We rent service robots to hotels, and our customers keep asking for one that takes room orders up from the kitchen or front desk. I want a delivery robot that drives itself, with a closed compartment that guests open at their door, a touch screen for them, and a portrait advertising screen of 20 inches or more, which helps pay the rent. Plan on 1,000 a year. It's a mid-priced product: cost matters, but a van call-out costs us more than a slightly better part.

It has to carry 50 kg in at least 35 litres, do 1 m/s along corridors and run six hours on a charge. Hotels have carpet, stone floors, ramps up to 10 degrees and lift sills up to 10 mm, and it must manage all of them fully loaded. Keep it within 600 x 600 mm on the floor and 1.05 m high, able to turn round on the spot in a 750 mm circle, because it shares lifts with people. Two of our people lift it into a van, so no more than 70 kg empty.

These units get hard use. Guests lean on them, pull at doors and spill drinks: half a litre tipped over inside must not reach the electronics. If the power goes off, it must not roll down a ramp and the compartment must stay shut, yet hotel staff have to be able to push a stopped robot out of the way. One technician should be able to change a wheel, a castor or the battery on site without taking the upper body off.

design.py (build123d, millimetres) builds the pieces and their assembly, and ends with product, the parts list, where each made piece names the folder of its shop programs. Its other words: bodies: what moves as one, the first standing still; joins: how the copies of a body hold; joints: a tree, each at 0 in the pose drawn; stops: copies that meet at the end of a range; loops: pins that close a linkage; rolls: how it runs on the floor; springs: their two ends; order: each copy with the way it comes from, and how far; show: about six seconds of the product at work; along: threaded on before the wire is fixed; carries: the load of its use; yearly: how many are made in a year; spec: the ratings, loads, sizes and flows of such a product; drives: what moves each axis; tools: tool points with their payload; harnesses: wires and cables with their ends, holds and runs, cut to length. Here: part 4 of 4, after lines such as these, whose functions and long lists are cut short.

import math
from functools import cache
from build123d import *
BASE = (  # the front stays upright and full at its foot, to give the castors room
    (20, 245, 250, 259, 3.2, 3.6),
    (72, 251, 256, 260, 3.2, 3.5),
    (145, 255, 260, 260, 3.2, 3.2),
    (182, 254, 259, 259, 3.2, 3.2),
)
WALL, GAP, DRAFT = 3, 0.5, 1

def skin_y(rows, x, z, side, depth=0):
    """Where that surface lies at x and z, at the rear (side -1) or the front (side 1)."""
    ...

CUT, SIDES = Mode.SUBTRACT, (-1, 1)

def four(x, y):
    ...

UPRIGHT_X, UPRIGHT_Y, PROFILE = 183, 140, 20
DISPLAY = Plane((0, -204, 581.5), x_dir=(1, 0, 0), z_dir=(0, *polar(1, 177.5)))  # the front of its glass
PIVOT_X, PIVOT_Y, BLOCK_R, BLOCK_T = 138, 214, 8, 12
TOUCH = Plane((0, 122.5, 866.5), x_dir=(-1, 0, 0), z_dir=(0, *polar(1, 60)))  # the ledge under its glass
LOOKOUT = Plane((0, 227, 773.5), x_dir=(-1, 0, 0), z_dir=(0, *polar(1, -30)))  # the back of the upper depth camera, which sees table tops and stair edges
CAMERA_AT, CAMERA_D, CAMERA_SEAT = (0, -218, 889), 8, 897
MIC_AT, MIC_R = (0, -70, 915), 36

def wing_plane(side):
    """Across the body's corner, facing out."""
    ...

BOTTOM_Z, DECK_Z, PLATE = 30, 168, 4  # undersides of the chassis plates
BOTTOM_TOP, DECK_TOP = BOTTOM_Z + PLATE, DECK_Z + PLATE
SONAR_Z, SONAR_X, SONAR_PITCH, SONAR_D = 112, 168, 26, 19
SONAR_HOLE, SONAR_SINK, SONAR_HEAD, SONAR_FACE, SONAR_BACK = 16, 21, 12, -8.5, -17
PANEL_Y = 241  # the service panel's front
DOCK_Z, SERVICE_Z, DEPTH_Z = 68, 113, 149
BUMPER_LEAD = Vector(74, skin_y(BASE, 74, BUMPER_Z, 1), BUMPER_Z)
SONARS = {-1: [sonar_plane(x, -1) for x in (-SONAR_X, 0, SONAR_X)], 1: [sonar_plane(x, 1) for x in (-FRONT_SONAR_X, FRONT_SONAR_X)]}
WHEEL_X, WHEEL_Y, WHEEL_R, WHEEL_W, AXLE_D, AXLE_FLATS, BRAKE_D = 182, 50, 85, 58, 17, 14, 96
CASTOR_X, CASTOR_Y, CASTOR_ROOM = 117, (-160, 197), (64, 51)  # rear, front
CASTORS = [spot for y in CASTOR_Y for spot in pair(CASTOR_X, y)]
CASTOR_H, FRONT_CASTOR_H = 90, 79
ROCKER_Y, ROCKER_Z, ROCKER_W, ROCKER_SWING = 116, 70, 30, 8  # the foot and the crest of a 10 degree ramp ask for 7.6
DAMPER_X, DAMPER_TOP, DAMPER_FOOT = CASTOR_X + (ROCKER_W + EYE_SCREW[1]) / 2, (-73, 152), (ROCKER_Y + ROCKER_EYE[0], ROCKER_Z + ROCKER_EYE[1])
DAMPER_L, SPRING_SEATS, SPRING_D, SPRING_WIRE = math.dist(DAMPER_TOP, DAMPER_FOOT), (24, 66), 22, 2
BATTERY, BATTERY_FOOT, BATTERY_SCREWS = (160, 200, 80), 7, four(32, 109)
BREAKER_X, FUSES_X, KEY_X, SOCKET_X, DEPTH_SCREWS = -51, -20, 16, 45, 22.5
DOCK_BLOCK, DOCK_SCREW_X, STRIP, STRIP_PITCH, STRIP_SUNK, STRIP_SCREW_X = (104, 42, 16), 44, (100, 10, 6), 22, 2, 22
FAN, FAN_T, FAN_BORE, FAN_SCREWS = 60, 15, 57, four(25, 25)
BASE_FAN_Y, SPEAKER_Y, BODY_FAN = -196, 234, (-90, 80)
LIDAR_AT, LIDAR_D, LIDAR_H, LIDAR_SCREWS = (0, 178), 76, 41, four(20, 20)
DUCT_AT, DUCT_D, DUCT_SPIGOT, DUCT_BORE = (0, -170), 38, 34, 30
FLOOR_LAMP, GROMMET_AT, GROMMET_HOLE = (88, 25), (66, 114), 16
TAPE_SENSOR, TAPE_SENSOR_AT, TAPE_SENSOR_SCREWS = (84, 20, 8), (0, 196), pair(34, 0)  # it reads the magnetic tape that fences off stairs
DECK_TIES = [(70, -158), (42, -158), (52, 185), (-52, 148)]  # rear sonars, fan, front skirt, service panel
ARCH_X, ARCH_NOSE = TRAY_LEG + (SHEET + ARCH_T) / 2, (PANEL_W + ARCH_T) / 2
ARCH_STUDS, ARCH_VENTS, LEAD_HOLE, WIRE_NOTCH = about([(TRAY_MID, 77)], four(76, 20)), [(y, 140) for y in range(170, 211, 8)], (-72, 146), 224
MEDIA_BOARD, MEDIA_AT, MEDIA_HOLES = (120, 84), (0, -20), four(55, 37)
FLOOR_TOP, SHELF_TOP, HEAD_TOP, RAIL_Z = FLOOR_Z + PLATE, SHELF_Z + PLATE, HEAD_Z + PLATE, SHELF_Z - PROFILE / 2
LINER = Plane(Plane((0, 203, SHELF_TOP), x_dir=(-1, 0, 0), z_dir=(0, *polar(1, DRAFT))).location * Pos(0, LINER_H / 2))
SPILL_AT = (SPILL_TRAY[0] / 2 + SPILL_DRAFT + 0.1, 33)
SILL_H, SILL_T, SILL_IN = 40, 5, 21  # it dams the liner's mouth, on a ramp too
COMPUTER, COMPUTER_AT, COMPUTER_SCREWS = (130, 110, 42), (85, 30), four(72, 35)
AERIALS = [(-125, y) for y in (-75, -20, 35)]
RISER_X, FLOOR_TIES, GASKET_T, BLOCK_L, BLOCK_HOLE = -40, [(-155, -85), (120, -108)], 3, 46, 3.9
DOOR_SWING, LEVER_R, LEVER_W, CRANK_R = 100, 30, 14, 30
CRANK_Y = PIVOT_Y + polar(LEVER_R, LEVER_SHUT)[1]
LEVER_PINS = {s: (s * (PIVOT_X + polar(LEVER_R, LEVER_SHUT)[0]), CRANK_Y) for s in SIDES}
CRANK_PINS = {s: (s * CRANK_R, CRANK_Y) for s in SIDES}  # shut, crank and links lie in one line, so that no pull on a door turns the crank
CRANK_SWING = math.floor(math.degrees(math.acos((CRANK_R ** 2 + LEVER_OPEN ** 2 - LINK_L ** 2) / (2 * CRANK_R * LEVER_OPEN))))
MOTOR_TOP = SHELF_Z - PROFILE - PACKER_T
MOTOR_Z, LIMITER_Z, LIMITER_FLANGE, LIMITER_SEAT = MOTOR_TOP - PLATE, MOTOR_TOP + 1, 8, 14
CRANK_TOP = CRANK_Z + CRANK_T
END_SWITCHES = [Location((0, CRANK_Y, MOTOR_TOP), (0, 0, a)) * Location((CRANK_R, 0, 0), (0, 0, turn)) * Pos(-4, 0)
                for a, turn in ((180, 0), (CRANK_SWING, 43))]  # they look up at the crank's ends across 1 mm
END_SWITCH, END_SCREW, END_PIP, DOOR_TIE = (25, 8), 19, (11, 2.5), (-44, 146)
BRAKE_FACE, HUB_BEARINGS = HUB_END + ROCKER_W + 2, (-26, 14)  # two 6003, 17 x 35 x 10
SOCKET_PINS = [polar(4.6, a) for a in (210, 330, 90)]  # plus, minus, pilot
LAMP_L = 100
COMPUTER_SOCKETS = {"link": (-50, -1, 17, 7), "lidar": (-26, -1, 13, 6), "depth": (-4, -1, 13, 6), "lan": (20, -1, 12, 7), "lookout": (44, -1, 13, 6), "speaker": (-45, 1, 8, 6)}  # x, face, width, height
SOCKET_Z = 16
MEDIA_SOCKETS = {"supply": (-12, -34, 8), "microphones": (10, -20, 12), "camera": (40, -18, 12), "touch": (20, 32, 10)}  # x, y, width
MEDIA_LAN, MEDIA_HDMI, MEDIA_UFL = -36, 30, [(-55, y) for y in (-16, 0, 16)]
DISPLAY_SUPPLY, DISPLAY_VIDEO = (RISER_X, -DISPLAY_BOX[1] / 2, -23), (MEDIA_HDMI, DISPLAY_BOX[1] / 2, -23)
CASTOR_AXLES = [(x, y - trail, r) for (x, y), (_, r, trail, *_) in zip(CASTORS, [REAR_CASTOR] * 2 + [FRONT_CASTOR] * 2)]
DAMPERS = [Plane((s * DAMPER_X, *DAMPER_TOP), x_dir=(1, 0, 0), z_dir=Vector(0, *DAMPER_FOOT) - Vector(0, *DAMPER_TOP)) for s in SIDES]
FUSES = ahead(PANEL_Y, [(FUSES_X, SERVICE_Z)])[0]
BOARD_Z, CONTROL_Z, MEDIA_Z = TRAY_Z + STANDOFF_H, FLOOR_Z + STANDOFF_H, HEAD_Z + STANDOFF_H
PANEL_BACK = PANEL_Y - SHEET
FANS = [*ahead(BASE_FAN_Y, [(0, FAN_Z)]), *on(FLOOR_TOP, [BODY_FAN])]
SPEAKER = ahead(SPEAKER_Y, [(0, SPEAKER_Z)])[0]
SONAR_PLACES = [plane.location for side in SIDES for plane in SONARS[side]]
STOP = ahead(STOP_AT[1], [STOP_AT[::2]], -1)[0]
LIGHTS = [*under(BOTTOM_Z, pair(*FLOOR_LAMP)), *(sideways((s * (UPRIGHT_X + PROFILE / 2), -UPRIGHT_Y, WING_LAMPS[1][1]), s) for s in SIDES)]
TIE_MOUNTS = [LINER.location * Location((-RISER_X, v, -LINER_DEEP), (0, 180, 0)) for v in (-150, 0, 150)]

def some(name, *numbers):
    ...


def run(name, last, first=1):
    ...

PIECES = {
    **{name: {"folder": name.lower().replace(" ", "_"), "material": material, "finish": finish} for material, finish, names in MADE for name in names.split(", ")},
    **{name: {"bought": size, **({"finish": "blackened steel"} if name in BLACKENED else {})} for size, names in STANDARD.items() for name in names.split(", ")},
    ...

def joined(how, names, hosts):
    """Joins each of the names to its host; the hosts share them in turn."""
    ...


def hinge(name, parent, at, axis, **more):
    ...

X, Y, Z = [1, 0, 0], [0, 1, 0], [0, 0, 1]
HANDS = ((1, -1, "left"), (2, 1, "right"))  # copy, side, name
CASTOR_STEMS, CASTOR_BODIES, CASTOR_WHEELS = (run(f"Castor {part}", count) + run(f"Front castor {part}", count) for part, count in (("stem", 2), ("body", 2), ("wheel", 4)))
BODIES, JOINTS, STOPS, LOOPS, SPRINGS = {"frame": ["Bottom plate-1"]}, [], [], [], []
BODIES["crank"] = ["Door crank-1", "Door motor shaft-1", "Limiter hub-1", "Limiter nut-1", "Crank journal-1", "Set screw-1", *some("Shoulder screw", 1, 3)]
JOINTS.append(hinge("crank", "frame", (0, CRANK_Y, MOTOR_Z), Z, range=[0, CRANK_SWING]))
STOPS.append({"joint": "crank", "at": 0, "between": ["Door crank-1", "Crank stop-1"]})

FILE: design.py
for k, s, hand in HANDS:
    BODIES[f"{hand} suspension"] = [*(f"{name}-{k}" for name in ("Rocker", "Axle cap", "Hub stator", "Hub brake")), f"Front castor stem-{k}", f"Eye screw-{2 * k}", *run("Hub bearing", 2 * k, 2 * k - 1),
                                    *run("Axle screw", 4 * k, 4 * k - 3), *run("Rocker bush", 2 * k, 2 * k - 1)]
    BODIES[f"{hand} wheel"] = [f"Hub rotor-{k}", f"Hub tyre-{k}"]
    BODIES[f"{hand} door"] = [f"{hand.title()} door-1", *(f"{name}-{n}" for name in ("Hinge block", "Pivot clip") for n in (k, k + 2)), *run("Hinge screw", 4 * k, 4 * k - 3),
                              f"Door pivot-{k}", f"Door lever-{k}", *some("Pivot screw", k, k + 2, k + 4), f"Shoulder screw-{2 * k}"]
    BODIES[f"{hand} link"] = [f"Door link-{k}", *run("Link bush", 2 * k, 2 * k - 1)]
    JOINTS += [hinge(f"{hand} suspension", "frame", (s * CASTOR_X, ROCKER_Y, ROCKER_Z), X, range=[-ROCKER_SWING, ROCKER_SWING]),
               hinge(f"{hand} wheel", f"{hand} suspension", (s * WHEEL_X, WHEEL_Y, WHEEL_R), X),
               hinge(f"{hand} door", "frame", (s * PIVOT_X, PIVOT_Y, SHELF_TOP), [0, 0, -s], range=[0, DOOR_SWING]),
               hinge(f"{hand} link", "crank", (*CRANK_PINS[s], CRANK_TOP + 3), Z)]
    LOOPS.append({"between": [f"{hand} link", f"{hand} door"], "at": [*LEVER_PINS[s], CRANK_TOP + 3], "axis": Z})
    damper, piston, line = f"{hand} damper", f"{hand} damper rod", DAMPERS[k - 1]
    BODIES[damper], BODIES[piston] = [f"Damper body-{k}", f"Damper spring-{k}"], [f"Damper rod-{k}"]
    JOINTS += [hinge(damper, "frame", line.origin, X), {"name": piston, "type": "slide", "on": damper, "moves": piston, "at": list(line.offset(45).origin), "axis": list(line.z_dir), "range": [-10, 14]}]
    LOOPS.append({"between": [piston, f"{hand} suspension"], "at": [s * DAMPER_X, *DAMPER_FOOT], "axis": X})
    SPRINGS.append({"copy": f"Damper spring-{k}", **{key: [body, list(line.offset(z).origin)] for key, body, z in zip(("from", "to"), (damper, piston), SPRING_SEATS)}})
    STOPS += [{"joint": f"{hand} suspension", "at": way * ROCKER_SWING, "between": [f"Rocker-{k}", f"Rocker buffer-{n}"]} for way, n in zip(SIDES, (2 * k - 1, 2 * k))]
    STOPS.append({"joint": f"{hand} door", "at": 0, "between": [f"{hand.title()} door-1", f"Door stop-{k}"]})
    STOPS.append({"joint": f"{hand} door", "at": DOOR_SWING, "between": [f"Door lever-{k}", f"Lever stop-{k}"]})
for k, (spot, axle, parent) in enumerate(zip(CASTORS, CASTOR_AXLES, ("frame", "frame", "left suspension", "right suspension")), 1):
    BODIES[f"castor {k}"] = [CASTOR_BODIES[k - 1]]
    JOINTS.append(hinge(f"castor {k}", parent, (*spot, FRONT_CASTOR_H - 10), Z))
    for n in (2 * k - 1, 2 * k):
        BODIES[f"castor wheel {n}"] = [CASTOR_WHEELS[n - 1]]
        JOINTS.append(hinge(f"castor wheel {n}", f"castor {k}", axle, X))

JOINS = [
    # Bushes are sold oversize, clinch parts swage the sheet, and inserts are melted in; all are drawn at their holes' sizes
    *joined("press", run("Rocker bush", 4), run("Rocker", 2)),
    *joined("press", run("Castor nut", 2), run("Castor stirrup", 2)),
    *joined("press", run("Fan nut", 4) + run("Speaker nut", 4), ["Fan bracket-1", "Speaker bracket-1"]),
    *joined("press", run("Fan bracket nut", 4), ["Fan bracket-1"]),
    *joined("press", run("Stay nut", 4), run("Stay foot", 2)),
    *joined("press", run("Board standoff", 14), ["Board tray-1"]),
    *joined("press", run("Board standoff", 22, 15), ["Body floor-1", "Head plate-1"]),
    *joined("press", ["Crank journal-1", "Journal bush-1", "Crank stop-1"], ["Limiter hub-1", "Shelf-1", "Motor plate-1"]),
    *joined("press", run("Pivot bush", 4), ["Shelf-1", "Head plate-1"]),
    *joined("press", run("Link bush", 4), run("Door link", 2)),
    *joined("press", run("Insert", 10), ["Top cap-1"] * 2 + ["Rear shell-1"] * 3),
    *joined("press", run("Pillar nut", 2), ["Deck-1"]),
    *joined("press", run("Arch stud", 8), ["Board tray-1"]),
    *joined("rests", run("Spill tray", 2), ["Liner-1"]),
    *joined("snap", [*run("Grommet", 2), "Fuse holder-1"], ["Bottom plate-1"] * 2 + ["Service panel-1"]),
    *joined("glue", ["Liner sill-1"], ["Liner-1"]),
    # These are held by double-sided tape or their own adhesive backs
    *joined("glue", ["Left wing-1", "Right wing-1"], ["Rear shell-1"]),
    *joined("glue", ["Vent filter-1", "Bumper strip-1", "Display gasket-1"], ["Rear skirt-1", "Front skirt-1", "Display glass-1"]),
    *joined("glue", run("Light strip", 4), ["Bottom plate-1"] * 2 + run("Upright", 2)),
    *joined("glue", ["Touch screen-1"], ["Top cap-1"]),
    *joined("glue", run("Tie mount", 3), ["Liner-1"]),
    *joined("glue", run("Aerial", 3), ["Head plate-1"]),
]


# ---------------------------------------------------------------- order of assembly
def put(names, way=None, travel=40):
    return {"put": [names] if isinstance(names, str) else names, **({"from": list(way), "travel": travel} if way else {})}


def group(name, *steps):
    return {"group": name, "steps": list(steps)}


ABOVE, BELOW, FRONT, REAR = (0, 0, 1), (0, 0, -1), (0, 1, 0), (0, -1, 0)


def castor(k):
    return put([CASTOR_STEMS[k - 1], CASTOR_BODIES[k - 1], *CASTOR_WHEELS[2 * k - 2:2 * k]], BELOW)


def rocker_group(k, side, hand):
    def both(*names):
        return [put(f"{name}-{n}", (s, 0, 0), 60) for name in names for s, n in zip(SIDES, (2 * k - 1, 2 * k))]

    return group(f"{hand} rocker", put(f"Rocker-{k}"), *both("Rocker bush"), castor(k + 2), put(f"Rocker pin-{k}", X, 60), *both("Rocker strut", "Pin washer", "Pin screw"))


def skirt_group(name, side, first, extra):
    sonars = [step for k, plane in enumerate(SONARS[side], first)
              for step in (put(f"Sonar pad-{k}", -plane.z_dir), put(f"Sonar-{k}", -plane.z_dir), put(run("Sonar sleeve", 2 * k, 2 * k - 1), plane.z_dir))]
    return group(name.lower(), put(f"{name}-1"), *sonars, extra)


def door_group(k, side, hand):
    return group(f"{hand} door", put(f"{hand.title()} door-1"), put(some("Hinge block", k, k + 2), REAR), put(run("Hinge screw", 4 * k, 4 * k - 3), REAR),
                 put(f"Door pivot-{k}", ABOVE, 420), put(some("Pivot screw", k + 2, k + 4), REAR), put(some("Pivot clip", k, k + 2), FRONT))


# Service: breaker and fuses are in the front skirt's window. Each skirt slides out after five screws, far enough to part its plug. Fan and trough follow the
# rear one after two more; the battery, unscrewed from below and unplugged through its hatch, then slides out there. The motors' plugs are reached from
# there too, and the wheels and castors come out downward. The front shell opens the body, where a spanner on the crank slips the limiter and unlocks
# dead doors. Only to change one of the base's boards does the body lift off, after four screws.
ORDER = [
    put("Bottom plate-1"), put([*run("Grommet", 2), "Tape sensor-1"], BELOW), put(run("Chassis post", 4), ABOVE), put(run("Post screw", 4) + run("Tape sensor screw", 2) + run("Light strip", 2), BELOW),
    put("Battery-1", ABOVE, 150), put(run("Battery screw", 4), BELOW),
    group("boards", put("Board tray-1"), *(put(run("Arch stud", 4 * k, 4 * k - 3), (-s, 0, 0)) for k, s, _ in HANDS), put(run("Board standoff", 14), BELOW, 100),
          put(["Power board-1", *run("Drive board", 2)], ABOVE), put(run("Board screw", 14), ABOVE)),
    group("contacts", put("Contact block-1"), put(run("Charging strip", 2), FRONT), put(run("Strip sleeve", 4), REAR), put(run("Strip screw", 4), REAR)),
    group("panel", put("Service panel-1"), put("@contacts", FRONT), put(["Power switch-1", "Depth camera-1"], FRONT), put([*run("Block screw", 2), *run("Depth camera screw", 2), "Switch nut-1"], REAR)),
    *(put(name, ABOVE, 150) for name in ("@boards", "@panel", run("Chassis screw", 6))),
    put(["Breaker-1", "Charging socket-1"], REAR, 30), put(["Breaker nut-1", "Socket nut-1"], FRONT),
    *(put(name, FRONT) for name in ("Fuse holder-1", [*run("Blade fuse", 3), "Logic fuse-1"], "Fuse lid-1", "Fuse lid screw-1")),
    put("Battery hatch-1", BELOW), put(run("Bay screw", 2), BELOW),
    *(put(names, (s, 0, 0)) for k, s, hand in HANDS for names in (f"{hand.title()} wheel arch-1", [*run("Arch nut", 4 * k, 4 * k - 3), f"Lead grommet-{k}"])),
    *(rocker_group(*hand) for hand in HANDS), put("@left rocker", ABOVE, 180), put("@right rocker", ABOVE, 180), put(run("Strut screw", 4), BELOW),
    *(group(f"{hand} stirrup", put(f"Castor stirrup-{k}"), put(f"Castor nut-{k}", ABOVE, 90), castor(k)) for k, _, hand in HANDS),
    group("deck", put("Deck-1"), put(run("Pillar nut", 2), BELOW), put("@left stirrup", BELOW), put("@right stirrup", BELOW), put(run("Rocker buffer", 4) + run("Skirt bracket", 2) + run("Damper lug", 2), BELOW),
          put([*run("Stirrup screw", 8), *run("Buffer screw", 4), *run("Lug screw", 4), "Lidar-1"], ABOVE), put(run("Lidar screw", 4) + run("Skirt bracket screw", 4), BELOW, 90)),
    group("base fan", put("Fan bracket-1"), put(run("Fan nut", 4), REAR), put(run("Fan bracket nut", 2), ABOVE), put(run("Fan bracket nut", 4, 3), FRONT),
          put("Fan-1", FRONT), put(run("Fan screw", 4), FRONT), put("Fan shroud-1", REAR), put(run("Shroud screw", 2), REAR, 70)),
    put("Air trough-1", REAR, 150), put("@base fan", ABOVE, 150), put(run("Fan bracket screw", 2), BELOW),
    put("@deck", ABOVE, 180), put(run("Strut screw", 8, 5) + run("Post screw", 6, 5), ABOVE, 60),
    *(put(names, (s, 0, 0), 130) for k, s, _ in HANDS for names in ([f"Damper {name}-{k}" for name in ("body", "rod", "spring")], run("Eye screw", 2 * k, 2 * k - 1))),
    *(put([*(f"Hub {name}-{k}" for name in ("stator", "rotor", "tyre", "brake")), *run("Hub bearing", 2 * k, 2 * k - 1)], BELOW, 180) for k, *_ in HANDS),
    put(run("Axle cap", 2), BELOW, 100), put(run("Axle screw", 8), BELOW, 100),
    *(put(name, ABOVE, 60) for name in ("Cable duct-1", "Bay lid-1", run("Bay screw", 6, 3))),
    skirt_group("Rear skirt", -1, 1, put("Vent filter-1", FRONT, 260)), put("@rear skirt", REAR, 270),
    skirt_group("Front skirt", 1, 4, put("Bumper strip-1", FRONT, 80)), put("@front skirt", FRONT, 270),
    put(run("Skirt screw", 6), BELOW), *(put(some("Flank screw", k, k + 2), (s, 0, 0)) for k, s, _ in HANDS),
    *(put(name, ABOVE, 70) for name in ("Trim ring-1", "Deck cover-1", run("Ring screw", 8), run("Pillar", 4))),
    group("floor", put("Body floor-1"), put(run("Board standoff", 18, 15), BELOW), put(run("Upright", 4), ABOVE), put(run("Upright screw", 4), BELOW)),
    put("@floor", ABOVE), put(run("Pillar screw", 2) + run("Front pillar screw", 2), ABOVE, 90),
    group("speaker", put("Speaker bracket-1"), put(run("Speaker nut", 4), REAR), put("Speaker-1", FRONT), put(run("Speaker screw", 4), FRONT)),
    put("@speaker", ABOVE), put(["Control board-1", "Navigation computer-1", "Fan-2"], ABOVE), put(run("Board screw", 18, 15) + run("Floor screw", 6) + run("Fan screw", 8, 5), ABOVE),
    group("limiter", put("Limiter hub-1"), put("Crank journal-1", ABOVE)),
    group("door drive", put("Motor plate-1"), put("Crank stop-1", ABOVE), put(["Door motor-1", "Door motor shaft-1"], BELOW), put(run("Motor screw", 4) + run("End switch", 2), ABOVE),
          put(run("End switch screw", 2), ABOVE), put("@limiter", ABOVE), put("Set screw-1", FRONT), put("Door crank-1", ABOVE), put("Limiter nut-1", ABOVE)),
    *(group(f"{hand} link", put(f"Door link-{k}"), put(run("Link bush", 2 * k, 2 * k - 1), BELOW), put(f"Door lever-{k}", BELOW), put(f"Shoulder screw-{2 * k}", ABOVE)) for k, _, hand in HANDS),
    group("rails", put("Cross rail-2"), *(put(f"Rail nut-{4 + k}", (s, 0, 0), 140) for k, s, _ in HANDS), *(put(f"Side rail-{k}", (s, 0, 0)) for k, s, _ in HANDS), put("Cross rail-1", ABOVE),
          *(put(run(name, 2 * k, 2 * k - 1), (s, 0, 0)) for k, s, _ in HANDS for name in ("Rail washer", "Cross rail screw")), put(run("Rail nut", 2), REAR, 70), put(run("Rail nut", 4, 3), FRONT, 70),
          *(put(name, BELOW, 50) for name in ("Motor packer-1", "@door drive", run("Slot washer", 6, 5), run("Packer screw", 2))),
          put("@left link", ABOVE), put("@right link", ABOVE), put(some("Shoulder screw", 1, 3), ABOVE)),
    put(some("Upright nut", 1, 4, 7, 10), ABOVE, 490), put("@rails", ABOVE, 460),
    put(run("Rail washer", 6, 5), REAR), put(run("Side rail screw", 2), REAR), put(run("Rail washer", 8, 7), FRONT), put(run("Side rail screw", 4, 3), FRONT),
    group("shelf", put("Shelf-1"), put(run("Pivot bush", 2) + run("Door stop", 2), ABOVE), put(["Journal bush-1", *run("Lever stop", 2)], BELOW), put(run("Lever stop screw", 2), ABOVE)),
    put("@shelf", ABOVE, 400), put(run("Slot washer", 4), ABOVE), put(run("Shelf screw", 4), ABOVE),
    put("Liner-1", ABOVE, 400), put(run("Liner washer", 4), ABOVE), put(run("Liner screw", 4), ABOVE), put("Liner sill-1", LINER.z_dir), put(run("Tie mount", 3), REAR),
    *({"put": [f"Spill tray-{k}"], "path": [[0, 0, SILL_H + 3], [-s * SPILL_AT[0], 0, 0], [0, 500, 0]]} for k, s, _ in HANDS),
    *(put(some("Upright nut", *numbers), ABOVE, 360) for numbers in ((2, 5, 8, 11), (3, 6, 9, 12))),
    *(put(f"Light strip-{2 + k}", (s, 0, 0)) for k, s, _ in HANDS),
    *(door_group(*hand) for hand in HANDS), put("@left door", ABOVE, 420), put("@right door", ABOVE, 420), put(run("Pivot screw", 2), FRONT),
    *(group(f"{hand} foot", put(f"Stay foot-{k}"), put(run("Stay nut", 2 * k, 2 * k - 1), (-s, 0, 0))) for k, s, hand in HANDS),
    group("lookout", put("Camera bracket-1"), put("Depth camera-2", LOOKOUT.z_dir), put(run("Depth camera screw", 4, 3), -LOOKOUT.z_dir)),
    group("head", put("Head plate-1"), put(run("Board standoff", 22, 19) + run("Pivot bush", 4, 3) + run("Door stop", 4, 3), BELOW), put(["Media computer-1", *run("Aerial", 3)], ABOVE), put(run("Board screw", 22, 19), ABOVE)),
    *(put(name, ABOVE) for name in ("@head", "@left foot", "@right foot", "@lookout", run("Upright screw", 8, 5) + run("Head screw", 6))),
    group("display", put(["Display-1", "Display glass-1"]), put("Display gasket-1", REAR),
          *(put(names, (s, 0, 0)) for k, s, hand in HANDS for names in (f"{hand.title()} display bracket-1", run("Display screw", 2 * k, 2 * k - 1)))),
    put("@display", REAR, 100), put(run("Slot washer", 12, 7), REAR, 100), put(run("Bracket screw", 6), REAR, 100),
    group("cap", put("Top cap-1"), put([*run("Insert", 4), "Microphone ring-1"], BELOW, 150), {"put": ["Camera-1"], "path": [[0, 14, 0], [0, 0, -130]]}, put(run("Cap screw", 5), BELOW, 150),
          put("Touch screen-1", TOUCH.z_dir), put(run("Cap stay", 2), BELOW, 110), put(run("Stay screw", 4), BELOW, 150)),
    put("@cap", ABOVE, 110), *(put(run("Stay screw", 4 + 2 * k, 3 + 2 * k), (s, 0, 0), 90) for k, s, _ in HANDS),
    group("rear shell", put("Rear shell-1"), *(put(f"{hand.title()} wing-1", wing_plane(s).z_dir) for _, s, hand in HANDS), put(run("Insert", 10, 5), FRONT, 200),
          put(["Stop switch-1", "Stop button-1"], REAR), put("Panel nut-1", FRONT, 260)),
    put("@rear shell", REAR, 270), put(run("Rear shell screw", 6), FRONT, 400),
    put("Front shell-1", FRONT, 270), put(run("Front shell screw", 6), FRONT, 120),
]

# ---------------------------------------------------------------- electrics
# The nets of each plug, in the order of its pins.
TRUNK_POWER = "+24V +12VA +12VB GND GND GND"
TRUNK_SIGNALS = "CANH CANL RS_A RS_B SDA SCL BUMPER LIGHT RUN COIL ENABLE DOCKED PLUGGED MOTORS"
DRIVE_BUS, ENCODER = "CANH CANL GND ENABLE ARMED FREE", "+5V GND ENC_A ENC_B HALL_U HALL_V HALL_W TEMP"
SONAR_BUS, LIGHT_BUS, BRAKE_LINK, KEY_LINK = "+5VF GND RS_A RS_B", "+5VF LIGHT GND", "BRAKE GND", "+24V SWITCH PUSH"
STOP_LINK, COMPUTER_LINK, HEAD_SUPPLY = "+24VF COIL SENSE ENABLE", "+12VA GND TX RX", "+12VB GND +12VB GND"
DOOR_LINK = "DOOR_A DOOR_B +12VF GND IS_SHUT +12VF GND IS_OPEN"
CHARGE_LINK, FUSE_LINK = "DOCK GND GND CABLE PILOT", "SWITCH VBAT VBAT CHARGE VMOT VMOT VM2 VM1"
INLINE_PLUGS = {"rear": (4, (30, -215, 158), (1, 0, 0)), "front": (6, (110, WIRE_NOTCH, 162), (-1, 0, 0)), "fan": (2, (0, -186, 128), (1, 0, 0))}  # pins, place, and the way to the deck's tie
COLOURS = "white yellow green blue orange violet grey brown pink".split()


def listed(vector):
    return [round(v, 2) for v in Vector(vector)]


def on_board(name, ref, **more):
    return {"board": name if "-" in name else f"{name} board-1", "ref": ref, **more}


def end(copy, by, at, out, place=Location(), row=None, **more):
    """A plug, terminal or lead on a bought unit; at, out and row are in the frame of place."""
    def turn(way):
        return listed((place * Pos(way)).position - place.position)

    return {"on": copy, "by": by, "at": listed((place * Pos(at)).position), "out": turn(out), **({"row": turn(row)} if row else {}), **more}


def tie(copy, at, along, **more):
    return {"tie": copy, "at": listed(at), "along": along, **more}


def tape(copy, at, along, **more):
    return {"by": "tape", "on": copy, "at": listed(at), "along": along, **more}


def fork(at, along):
    return {"at": list(at), "along": list(along)}


def covered(cover, *via):
    return {"via": list(via), "cover": cover}


def formed(*via):
    """A branch that is taped while bent along its way, so that it keeps the shape."""
    return {**covered("tape", *via), "dressed": True}


def pin_to_pin(nets, a, b, size, amps=0.1, first=(1, 1)):
    """Wires between like pins: supplies red, returns black, signals in other colours."""
    return [[net, f"{a}.{first[0] + k}", f"{b}.{first[1] + k}", f"{size} {'black' if net == 'GND' else 'red' if net[0] == '+' else COLOURS[k % len(COLOURS)]}", amps] for k, net in enumerate(nets.split())]


def harness(name, after, ends, runs, wires=(), holds=None, cables=()):
    return {"name": name, "after": after, "ends": ends, "holds": holds or {}, "runs": runs, "wires": list(wires),
            "cables": [{"kind": kind, "d": d, "from": a, "to": b, "amps": amps} for kind, d, a, b, amps in cables]}


def computer_end(name, by, **more):
    x, side = COMPUTER_SOCKETS[name][:2]
    return end("Navigation computer-1", by, (x, side * COMPUTER[1] / 2, SOCKET_Z), (0, side, 0), Pos(*COMPUTER_AT, FLOOR_TOP), X, **more)


def media_end(by, at, out=ABOVE, row=X, **more):
    return end("Media computer-1", by, at, out, Pos(*MEDIA_AT, MEDIA_Z), row, **more)


def sonar_end(k):
    return end(f"Sonar-{k}", "JST PH 4", (0, 0, SONAR_BACK), BELOW, SONAR_PLACES[k - 1], X)


def inline_plug(name, way, mate, **more):
    """One half of the pair at which the wires of a skirt or the fan part from the deck's."""
    pins, at, out = INLINE_PLUGS[name]
    return {"by": f"JST SM {pins}", "at": listed(at), "out": listed(Vector(out) * way), "row": Y, "mates": mate, **more}


def side_harnesses(k, s, hand):
    drive, arch, pick = f"Drive board-{k}", f"{hand.title()} wheel arch-1", k - 1
    return [
        harness(f"Supply of the {hand} drive", "@boards", {"power": on_board("Power", f"J{1 + k}"), "drive": on_board(drive, "J1", keyed="pins at one end, sockets at the other")}, [["power", 32, "drive"]],
                [["GND", "power.1", "drive.1", "AWG16 silicone black", 8], [f"VM{k}>VM", "power.2", "drive.2", "AWG16 silicone red", 8]]),
        harness(f"Bus of the {hand} drive", "@boards", {"power": on_board("Power", f"J{7 + k}"), "drive": on_board(drive, "J2")}, [["power", 30, "drive"]],
                pin_to_pin(DRIVE_BUS, "power", "drive", "AWG26", 0.4)),
        harness(f"{hand.title()} hub motor", f"Hub stator-{k}",
                {"hub": end(f"Hub brake-{k}", "lead", (s * (WHEEL_X + BRAKE_FACE), WHEEL_Y - 30, WHEEL_R + 30), (-s, -0.8, 0)),
                 "phases": on_board(drive, "J3"), "encoder": on_board(drive, "J4"), "brake": on_board(drive, "J5")},
                [covered("braid", "hub", 125, [s * 114, -15, 122], [s * 112, -52, 140], "arch"), covered("braid", "arch", 135, [s * 66, -100, 148], [s * 62, -150, 136], "phases"),
                 *(covered("twisted", "arch", length, name) for name, length in zip(("encoder", "brake"), (85, 50)[::s]))],
                pin_to_pin("U V W", "hub", "phases", "AWG16 silicone", 9) + pin_to_pin(ENCODER, "hub", "encoder", "AWG28 silicone", first=(4, 1))
                + pin_to_pin(BRAKE_LINK, "hub", "brake", "AWG26 silicone", 0.4, (12, 1)),
                {"arch": {"by": f"Lead grommet-{k}", "at": [s * ARCH_X, *LEAD_HOLE], "along": X}}),
        harness(f"{hand.title()} floor light", arch, {"light": end(f"Light strip-{k}", "lead", (0, -LAMP_L / 2, 1), REAR, LIGHTS[pick], X), "power": on_board("Power", f"J{12 + k}")},
                [["light", 96, [s * (GROMMET_AT[0] + 4), GROMMET_AT[1] - 6, 25], [s * GROMMET_AT[0], GROMMET_AT[1], 40], "arch", (130, 115)[pick], ([-10, 132, 110], [72, 128, 146])[pick], "power"]],
                pin_to_pin(LIGHT_BUS, "light", "power", "AWG26", 0.2), {"arch": tape(arch, (s * (ARCH_X - 2), 124, 80), Z)}),
        harness(f"{hand.title()} wing light", "Light strip-4", {"light": end(f"Light strip-{2 + k}", "lead", (0, -LAMP_L / 2, 1), REAR, LIGHTS[1 + k], X), "control": on_board("Control", f"J{4 + k}")},
                [["light", 120, "upper", 155, "lower", (120, 140)[pick], [s * 190, -118, 262], "floor", (50, 175)[pick], "control"]], pin_to_pin(LIGHT_BUS, "light", "control", "AWG26", 0.2),
                {**{name: tape(f"Upright-{k}", (s * (UPRIGHT_X + 11.2), 6 - UPRIGHT_Y, z), Z) for name, z in (("upper", 460), ("lower", 310))},
                 "floor": tie("Body floor-1", (*FLOOR_TIES[pick], FLOOR_TOP + 1.2), X)}),
    ]


RISER = {f"mount {k}": tie(f"Tie mount-{k}", (place * Pos(0, 0, 8.6)).position, Z) for k, place in enumerate(TIE_MOUNTS, 1)}
UPSTAIRS = {"after": "Control board-1"}

# Rails
#   VBAT    24 V, 20 A     battery, breaker, shunt; charged at 7 A from the dock strips or the socket through diodes and a 10 A fuse
#   VMOT    24 V, 2 x 8 A  motor relay, which the controller closes once the drives are precharged, and a 10 A fuse for each drive board
#   +24V    24 V, 5 A      fuse and key switch at run; feeds the converters of the power board and the control board
#   FREE    24 V, 0.8 A    key switch at push; feeds nothing but the brakes, so that staff can move the robot
#   +12VA   12 V, 2.8 A    navigation computer (with lidar, depth cameras and speaker), body fan, end switches
#   +12VB   12 V, 2.7 A    display, media computer (with touch screen, microphones, camera and radios), base fan
#   +5V     5 V, 3 A       one on the power board for sensors and floor lights, one on the control board for logic and wing lights
# Loads and inputs
#   hub motors     a drive board each, 9 A a phase and 24 A peak, phases on J3, encoder, Hall sensors and thermistor on J4
#   brakes         10 W each, behind a 0.75 A resettable fuse on J5 of their drive board; open only while its bridge runs. They hold 10 N m; laden on 10 degrees a wheel needs 8
#   door motor     DRV8870 of the control board, limited to 0.21 A, door harness; the controller reads its current and reopens doors that meet something
#   end switches   control board, door harness
#   stop button    two channels, each of which trips by losing its supply. One contact feeds the relay's coil and the door bridge: the relay lives on
#                  its capacitors for about 1 s, then takes power from motors and brakes. The other feeds ENABLE: the wheels brake at 2 m/s2 with
#                  10 N m at most, and after 0.9 s a timer on each drive board shuts its gate drivers and lets its brake close.
#                  The processors read both contacts, VMOT, the timers and the brakes, and refuse to run if one of them failed to drop
#   charging plug  it bridges the socket's pilot to minus, which holds ARMED low (relay open, bridges off, brakes shut) and tells the controller
#   sonars, tape sensor, bumper   RS485 and an input of the control board, through the power board and the trunk
#   lidar, depth cameras          USB of the navigation computer, in the trunk and the riser
#   inertial sensor               on the control board; on slopes over 3 degrees it caps the robot at 0.4 m/s and 0.5 m/s2
#   fans           12 V through resettable fuses, on the power board and the control board
HARNESSES = [
    *(each for hand in HANDS for each in side_harnesses(*hand)),
    harness("Battery", "Breaker nut-1",
            {"pack": end("Battery-1", "XT60", (0, BATTERY[1] / 2 + 2, BOTTOM_TOP + 30), FRONT, row=X, keyed="sockets on the pack, pins on the board"), "power": on_board("Power", "J1"),
             **{name: end("Breaker-1", "spade 6.3", (BREAKER_X, PANEL_BACK - 38, SERVICE_Z + z), REAR) for name, z in (("line", -9), ("load", 9))}},
            [["pack", 110, "line"], ["pack", 145, [-20, 155, 78], [-50, 165, 110], "power"], ["power", 59, "load"]],
            [["PACK", "pack.2", "line.1", "AWG12 silicone red", 20], ["BAT", "load.1", "power.2", "AWG12 silicone red", 20], ["GND", "pack.1", "power.1", "AWG12 silicone black", 20]]),
    harness("Fuses", "Fuse holder-1", {"fuses": end("Fuse holder-1", "lead", (0, 0, -20), BELOW, FUSES, X, pitch=4), "power": on_board("Power", "J17")},
            [covered("braid", "fuses", 164, [-26, 170, 120], [-36, 115, 152], "power")],
            [[net, f"fuses.{k}", f"power.{k}", f"AWG16 silicone {colour}", amps]
             for k, (net, colour, amps) in enumerate(zip(FUSE_LINK.split(), "white red red yellow orange orange blue violet".split(), (3.5, 3.5, 7, 7, 8, 8, 8, 8)), 1)]),
    harness("Service panel", "@deck",
            {"charge": on_board("Power", "J4"), "switched": on_board("Power", "J5"),
             **{f"strip {k}": end(f"Strip screw-{2 * k - 1}", "ring M4", (-STRIP_SCREW_X, PANEL_Y, DOCK_Z + s * STRIP_PITCH / 2), X, row=REAR) for k, s, _ in HANDS},
             "socket": end("Charging socket-1", "solder", (SOCKET_X, PANEL_BACK - 12, SERVICE_Z), REAR,
                           pins={str(k): listed((SOCKET_X - x, PANEL_BACK - 12, SERVICE_Z + z)) for k, (x, z) in enumerate(SOCKET_PINS, 1)}),
             "switch": end("Power switch-1", "solder", (KEY_X, PANEL_Y - 32, SERVICE_Z), REAR, row=Z, pitch=6)},
            [["strip 1", 47, [4, 228, 60], "dock"], ["strip 2", 42, [2, 230, 79], "dock"], ["dock", 85, [22, 180, 100], "panel"], ["socket", 70, "panel"], ["switch", 39, "panel"],
             covered("tape", "panel", 93, [-35, 182, 152], "deck"),
             formed("deck", 97, [-53, 120, 159], [-71, 66, 168], "charge"), formed("deck", 75, [-61, 124, 159], [-72, 87, 159], "switched")],
            [["DOCK", "strip 2.1", "charge.1", "AWG16 silicone red", 7], ["GND", "strip 1.1", "charge.2", "AWG16 silicone black", 7],
             ["GND", "socket.2", "charge.3", "AWG16 silicone black", 7], ["CABLE", "socket.1", "charge.4", "AWG16 silicone orange", 7],
             ["PILOT", "socket.3", "charge.5", "AWG20 silicone blue", 0.1], *pin_to_pin(KEY_LINK, "switch", "switched", "AWG20 silicone", 3.5)],
            {"dock": fork((12, 210, 76), REAR), "panel": fork((10, 178, 132), (-1, 0, 0.7)), "deck": tie("Deck-1", (*DECK_TIES[3], DECK_Z - 4.7), Y)}),
    harness("Base fan", "Fan screw-1", {"fan": end("Fan-1", "lead", (15, FAN / 2, FAN_T / 2), Y, FANS[0]), "plug": inline_plug("fan", -1, "Fan lead.plug", after="@deck")},
            [covered("twisted", "fan", 80, [-45, -187, 120], "plug")], pin_to_pin("+12VF GND", "fan", "plug", "AWG26")),
    harness("Fan lead", "@deck", {"plug": inline_plug("fan", 1, "Base fan.plug"), "power": on_board("Power", "J15")},
            [covered("twisted", "plug", 70, "deck", 130, "side", 99, "power")], pin_to_pin("+12VF GND", "plug", "power", "AWG26"),
            {"deck": tie("Deck-1", (*DECK_TIES[1], DECK_Z - 1.2), Y), "side": tape("Right wheel arch-1", (ARCH_X - 2, -45, DECK_Z - 9), Y)}),
    harness("Tape sensor", "Right wheel arch-1", {"sensor": end("Tape sensor-1", "JST PH 4", (*TAPE_SENSOR_AT, BOTTOM_Z), ABOVE, row=X), "power": on_board("Power", "J16")},
            [covered("twisted", "sensor", 95, "arch", 115, [30, 134, 148], "power")], pin_to_pin(SONAR_BUS, "sensor", "power", "AWG28"),
            {"arch": tape("Right wheel arch-1", (ARCH_NOSE - 2, 165, 80), Z)}),
    harness("Rear skirt lead", "@deck", {"power": on_board("Power", "J10"), "plug": inline_plug("rear", 1, "Rear sonars.plug", fitted_in_place=True)},
            [covered("twisted", "power", 113, "side", 120, "deck"), covered("sleeve", "deck", 80, [DECK_TIES[0][0], BASE_FAN_Y - 1, DECK_Z - 3], "plug")], pin_to_pin(SONAR_BUS, "power", "plug", "AWG28"),
            {"deck": tie("Deck-1", (*DECK_TIES[0], DECK_Z - 1.8), Y), "side": tape("Right wheel arch-1", (ARCH_X - 2, -45, DECK_Z - 4), Y)}),
    harness("Rear sonars", "Sonar-3", {"plug": inline_plug("rear", -1, "Rear skirt lead.plug", after="@rear skirt"), **{f"sonar {k}": sonar_end(k) for k in (1, 2, 3)}},
            [covered("twisted", "plug", 180, [-60, -236, 128], "upper", 60, "sonar 1"),
             covered("twisted", "sonar 1", 90, "left", 100, "sonar 2"), covered("twisted", "sonar 2", 100, "right", 90, "sonar 3")],
            [wire for a, b in (("plug", "sonar 1"), ("sonar 1", "sonar 2"), ("sonar 2", "sonar 3")) for wire in pin_to_pin(SONAR_BUS, a, b, "AWG28")],
            {name: tape("Rear skirt-1", (x, skin_y(BASE, abs(x), z, -1, WALL + 1.6), z), [1, slope, 0])
             for name, x, z, slope in (("upper", -136, 138, -0.35), *((hand, s * SONAR_X / 2, SONAR_Z, s * 0.1) for _, s, hand in HANDS))}),
    harness("Front skirt lead", "@deck", {"bus": on_board("Power", "J11"), "input": on_board("Power", "J12"), "plug": inline_plug("front", 1, "Front sonars and bumper.plug", fitted_in_place=True)},
            [covered("twisted", "bus", 90, "deck"), covered("sleeve", "deck", 85, [ARCH_NOSE, WIRE_NOTCH, DECK_Z - 4], "plug"), ["input", 90, "deck"]],
            pin_to_pin(SONAR_BUS, "bus", "plug", "AWG28") + pin_to_pin("BUMPER GND", "input", "plug", "AWG26", first=(1, 5)), {"deck": tie("Deck-1", (*DECK_TIES[2], DECK_Z - 2.2), Y)}),
    harness("Front sonars and bumper", "Bumper strip-1",
            {"plug": inline_plug("front", -1, "Front skirt lead.plug", after="@front skirt", fitted_in_place=True),
             "bumper": end("Bumper strip-1", "lead", BUMPER_LEAD, REAR), **{f"sonar {k}": sonar_end(k) for k in (4, 5)}},
            [covered("twisted", "plug", 190, [175, 205, 152], [140, 232, 145], "upper"), covered("twisted", "upper", 55, "sonar 5"), ["upper", 100, [68, 248, 110], "lower", 40, "bumper"],
             covered("twisted", "sonar 5", 72, [82, 234, 96], "right", 124, "left", 72, [-82, 234, 96], "sonar 4")],
            pin_to_pin(SONAR_BUS, "plug", "sonar 5", "AWG28") + pin_to_pin(SONAR_BUS, "sonar 5", "sonar 4", "AWG28") + pin_to_pin("BUMPER GND", "plug", "bumper", "AWG26", first=(5, 1)),
            {name: tape("Front skirt-1", (x, skin_y(BASE, x, z, 1, WALL + 1.8), z), along) for name, x, z, along in (("upper", 95, 142, [1, -0.1, 0]), ("lower", BUMPER_LEAD.X, 72, Z), *((hand, s * 60, 93, X) for _, s, hand in HANDS))}),
    harness("Trunk", "Cable duct-1",
            {"supply": on_board("Power", "J6"), "signals": on_board("Power", "J7"), "supply in": on_board("Control", "J1", **UPSTAIRS), "signals in": on_board("Control", "J2", **UPSTAIRS),
             "lidar": end("Lidar-1", "micro USB", (*LIDAR_AT, DECK_TOP), BELOW, row=X, exit=list(REAR)), "depth": end("Depth camera-1", "USB-C", (0, PANEL_Y, DEPTH_Z), REAR, row=X),
             **{f"{name} in": computer_end(name, "USB-A", **UPSTAIRS) for name in ("lidar", "depth")}},
            [["lidar", 80, "front"], ["depth", 135, [18, 180, 152], "front"], ["front", 125, "middle"], ["supply", 69, "middle"], covered("twisted", "signals", 74, "middle"),
             covered("braid", "middle", 67, "rear", 180, [0, -145, 145], [*DUCT_AT, 180], [*DUCT_AT, 220], "top"),
             ["top", 145, [-25, -115, 285], "supply in"], covered("twisted", "top", 145, [-45, -120, 275], "signals in"), ["top", 165, [35, -135, 275], "lidar in"], ["top", 190, [50, -145, 280], "depth in"]],
            pin_to_pin(TRUNK_POWER, "supply", "supply in", "AWG20", 2.8) + pin_to_pin(TRUNK_SIGNALS, "signals", "signals in", "AWG26"),
            {"front": tie("Deck-1", (0, 100, DECK_Z - 3.5), Y), "middle": tie("Deck-1", (0, -20, DECK_Z - 5.5), Y), "rear": tie("Deck-1", (0, -85, DECK_Z - 5.5), Y), "top": fork((*DUCT_AT, 245), Z)},
            [("USB cable", 3.5, name, f"{name} in", 0.5) for name in ("lidar", "depth")]),
    harness("Computer", "Floor screw-1", {"control": on_board("Control", "J7"), "computer": computer_end("link", "pluggable 3.81 4")}, [["control", 95, [10, -60, 256], "computer"]],
            pin_to_pin(COMPUTER_LINK, "control", "computer", "AWG22", 2.7)),
    harness("Body fan", "Floor screw-1", {"fan": end("Fan-2", "lead", (15, -FAN / 2, FAN_T / 2), REAR, FANS[1]), "control": on_board("Control", "J9")},
            [covered("twisted", "fan", 70, "control")], pin_to_pin("+12VF GND", "fan", "control", "AWG26")),
    harness("Speaker", "Floor screw-1", {"speaker": end("Speaker-1", "lead", (0, 0, -32), BELOW, SPEAKER), "computer": computer_end("speaker", "JST XH 2")},
            [covered("twisted", "speaker", 130, "computer")], pin_to_pin("SOUND_P SOUND_N", "speaker", "computer", "AWG24", 1)),

    harness("Door drive", "@rails",
            {"control": on_board("Control", "J8"), "motor": end("Door motor-1", "spade 2.8", (0, CRANK_Y - 98, MOTOR_Z - 16.5), REAR, row=X, pitch=20.8),
             **{name: end(f"End switch-{k + 1}", "lead", (END_SWITCH[0], 0, END_SWITCH[1] / 2), X, END_SWITCHES[k]) for k, name in enumerate(("shut", "open"))}},
            [["open", 90, [-62, 222, 336], "switches"], ["shut", 30, "switches"], covered("tape", "switches", 36, "plate", 150, [-52, 127, 337], [-70, 120, 328], [-62, 80, 305], "both"),
             ["motor", 70, "both"], covered("tape", "both", 85, "control")],
            pin_to_pin("DOOR_A DOOR_B", "control", "motor", "AWG22", 0.6) + pin_to_pin("+12VF GND IS_SHUT", "control", "shut", "AWG26", first=(3, 1))
            + pin_to_pin("+12VF GND IS_OPEN", "control", "open", "AWG26", first=(6, 1)),
            {"plate": tie("Motor plate-1", (*DOOR_TIE, MOTOR_TOP + 1.9), Y), "switches": fork((-64, 172, 336), (1, -1, 0)), "both": fork((-35, 40, 300), (0, -1, -0.5))}),
    harness("Riser", "@display",
            {"control": on_board("Control", "J4"), "lan": computer_end("lan", "RJ45"), "display": end("Display-1", "barrel", DISPLAY_SUPPLY, REAR, DISPLAY.location),
             "media": media_end("JST XH 2", (*MEDIA_SOCKETS["supply"][:2], 8)), "media lan": media_end("RJ45", (MEDIA_LAN, -MEDIA_BOARD[1] / 2, 8), REAR),
             "lookout": end("Depth camera-2", "USB-C", (0, 0, 0), BELOW, LOOKOUT.location, X), "lookout in": computer_end("lookout", "USB-A")},
            [["control", 185, [-55, -125, 325], "mount 1"], ["lan", 280, [80, -100, 290], [-20, -135, 330], "mount 1"], ["mount 1", 125, "display"], ["mount 1", 155, "mount 2", 155, "mount 3"],
             ["mount 3", 175, [-30, -138, 755], [-16, -90, 792], "media"], ["mount 3", 115, [-40, -137, 748], "media lan"],
             ["lookout in", 310, [115, -105, 285], [-10, -140, 325], "mount 1"], ["mount 3", 190, [-20, -138, 745], [50, -138, 762], "head rear", 105, "head middle", 110, "head front", 125, "lookout"]],
            pin_to_pin("+12VB GND", "control", "display", "AWG20", 1.5) + pin_to_pin("+12VB GND", "control", "media", "AWG22", 1, (3, 1)),
            {**RISER, **{f"head {name}": tape("Head plate-1", (x, y, HEAD_TOP + 2), Y) for name, x, y in (("rear", 76, -90), ("middle", 76, 10), ("front", 35, 105))}},
            [("Cat6", 4, "lan", "media lan", 0.1), ("USB cable", 3.5, "lookout", "lookout in", 0.5)]),
    harness("Video", "@display", {"media": media_end("HDMI", (MEDIA_HDMI, -MEDIA_BOARD[1] / 2, 4.5), REAR), "display": end("Display-1", "HDMI", DISPLAY_VIDEO, FRONT, DISPLAY.location, X)},
            [["media", 155, [30, -150, 745], "display"]], cables=[("HDMI cable", 4.5, "media", "display", 0.1)]),
    *(harness(f"Aerial {k}", "@head", {"aerial": end(f"Aerial-{k}", "lead", (x + 14, y, HEAD_TOP + 4), X), "radio": media_end("U.FL", (*MEDIA_UFL[k - 1], 3), row=Y, exit=[-1, 0, 0])},
              [["aerial", 75, "radio"]], cables=[("coax", 1.13, "aerial", "radio", 0.1)]) for k, (x, y) in enumerate(AERIALS, 1)),
    *(harness(name.title(), "@cap", {"unit": far, "media": media_end(by, (*MEDIA_SOCKETS[name][:2], 8))}, [["unit", length, "media"]], cables=[("USB cable", d, "unit", "media", 0.5)])
      for name, by, d, length, far in (("touch", "USB-C", 4, 145, end("Touch screen-1", "lead", (0, 0, -10), BELOW, TOUCH.location)),
                                       ("microphones", "JST PH 5", 3, 145, end("Microphone ring-1", "JST PH 5", (0, 0, -8), BELOW, Pos(MIC_AT), X)),
                                       ("camera", "JST PH 4", 3, 225, end("Camera-1", "lead", (0, 28, -3), FRONT, Pos(CAMERA_AT))))),
    harness("Stop button", "Panel nut-1",
            {"switch": end("Stop switch-1", "solder", (0, 0, -34), BELOW, STOP, pins={str(k): listed((STOP * Pos(*spot, -34)).position) for k, spot in enumerate(four(3.5, 3.5), 1)}),
             "control": on_board("Control", "J3", after="@rear shell")},
            [covered("tape", "switch", 205, [-25, -195, 266], [-90, -130, 268], "control")], pin_to_pin(STOP_LINK, "switch", "control", "AWG24", 0.7)),
]

product = {
    "name": "Hotel room delivery robot",
    "yearly": 1000,
    "pieces": PIECES,
    "bodies": BODIES,
    "joins": JOINS,
    "joints": JOINTS,
    "stops": STOPS,
    "loops": LOOPS,
    "springs": SPRINGS,
    "drives": [*({"joint": f"{hand} wheel", "by": [f"Hub stator-{k}", f"Hub rotor-{k}"], "rated": 9, "peak": 24, "speed": 810, "brake": True} for k, _, hand in HANDS),
               {"joint": "crank", "by": ["Door motor-1", "Door motor shaft-1"], "rated": 1.2, "peak": 1.2, "speed": 60}],  # at the driver's current limit
    "rolls": {"along": Y, "wheels": [*([f"{hand} wheel", f"Hub tyre-{k}"] for k, _, hand in HANDS), *([f"castor wheel {n}", copy] for n, copy in enumerate(CASTOR_WHEELS, 1))]},
    "tools": [{"on": "Spill tray-1", "at": [0, 40, SHELF_TOP + 155], "payload_kg": 50}],  # the middle of the load
    "carries": [{"on": run("Spill tray", 2), "newtons": 500}],
    "order": ORDER,
    "harnesses": HARNESSES,
    "show": [{"move": {"roll": 500}, "seconds": 1.2}, {"move": {"crank": CRANK_SWING}, "seconds": 2}, {"move": {"crank": 0}, "seconds": 2}, {"move": {"roll": 0}, "seconds": 1.2}],
    "spec": {"size": [510, 520, 930], "grams": 55000, "volts": 24, "run_hours": 6},
}
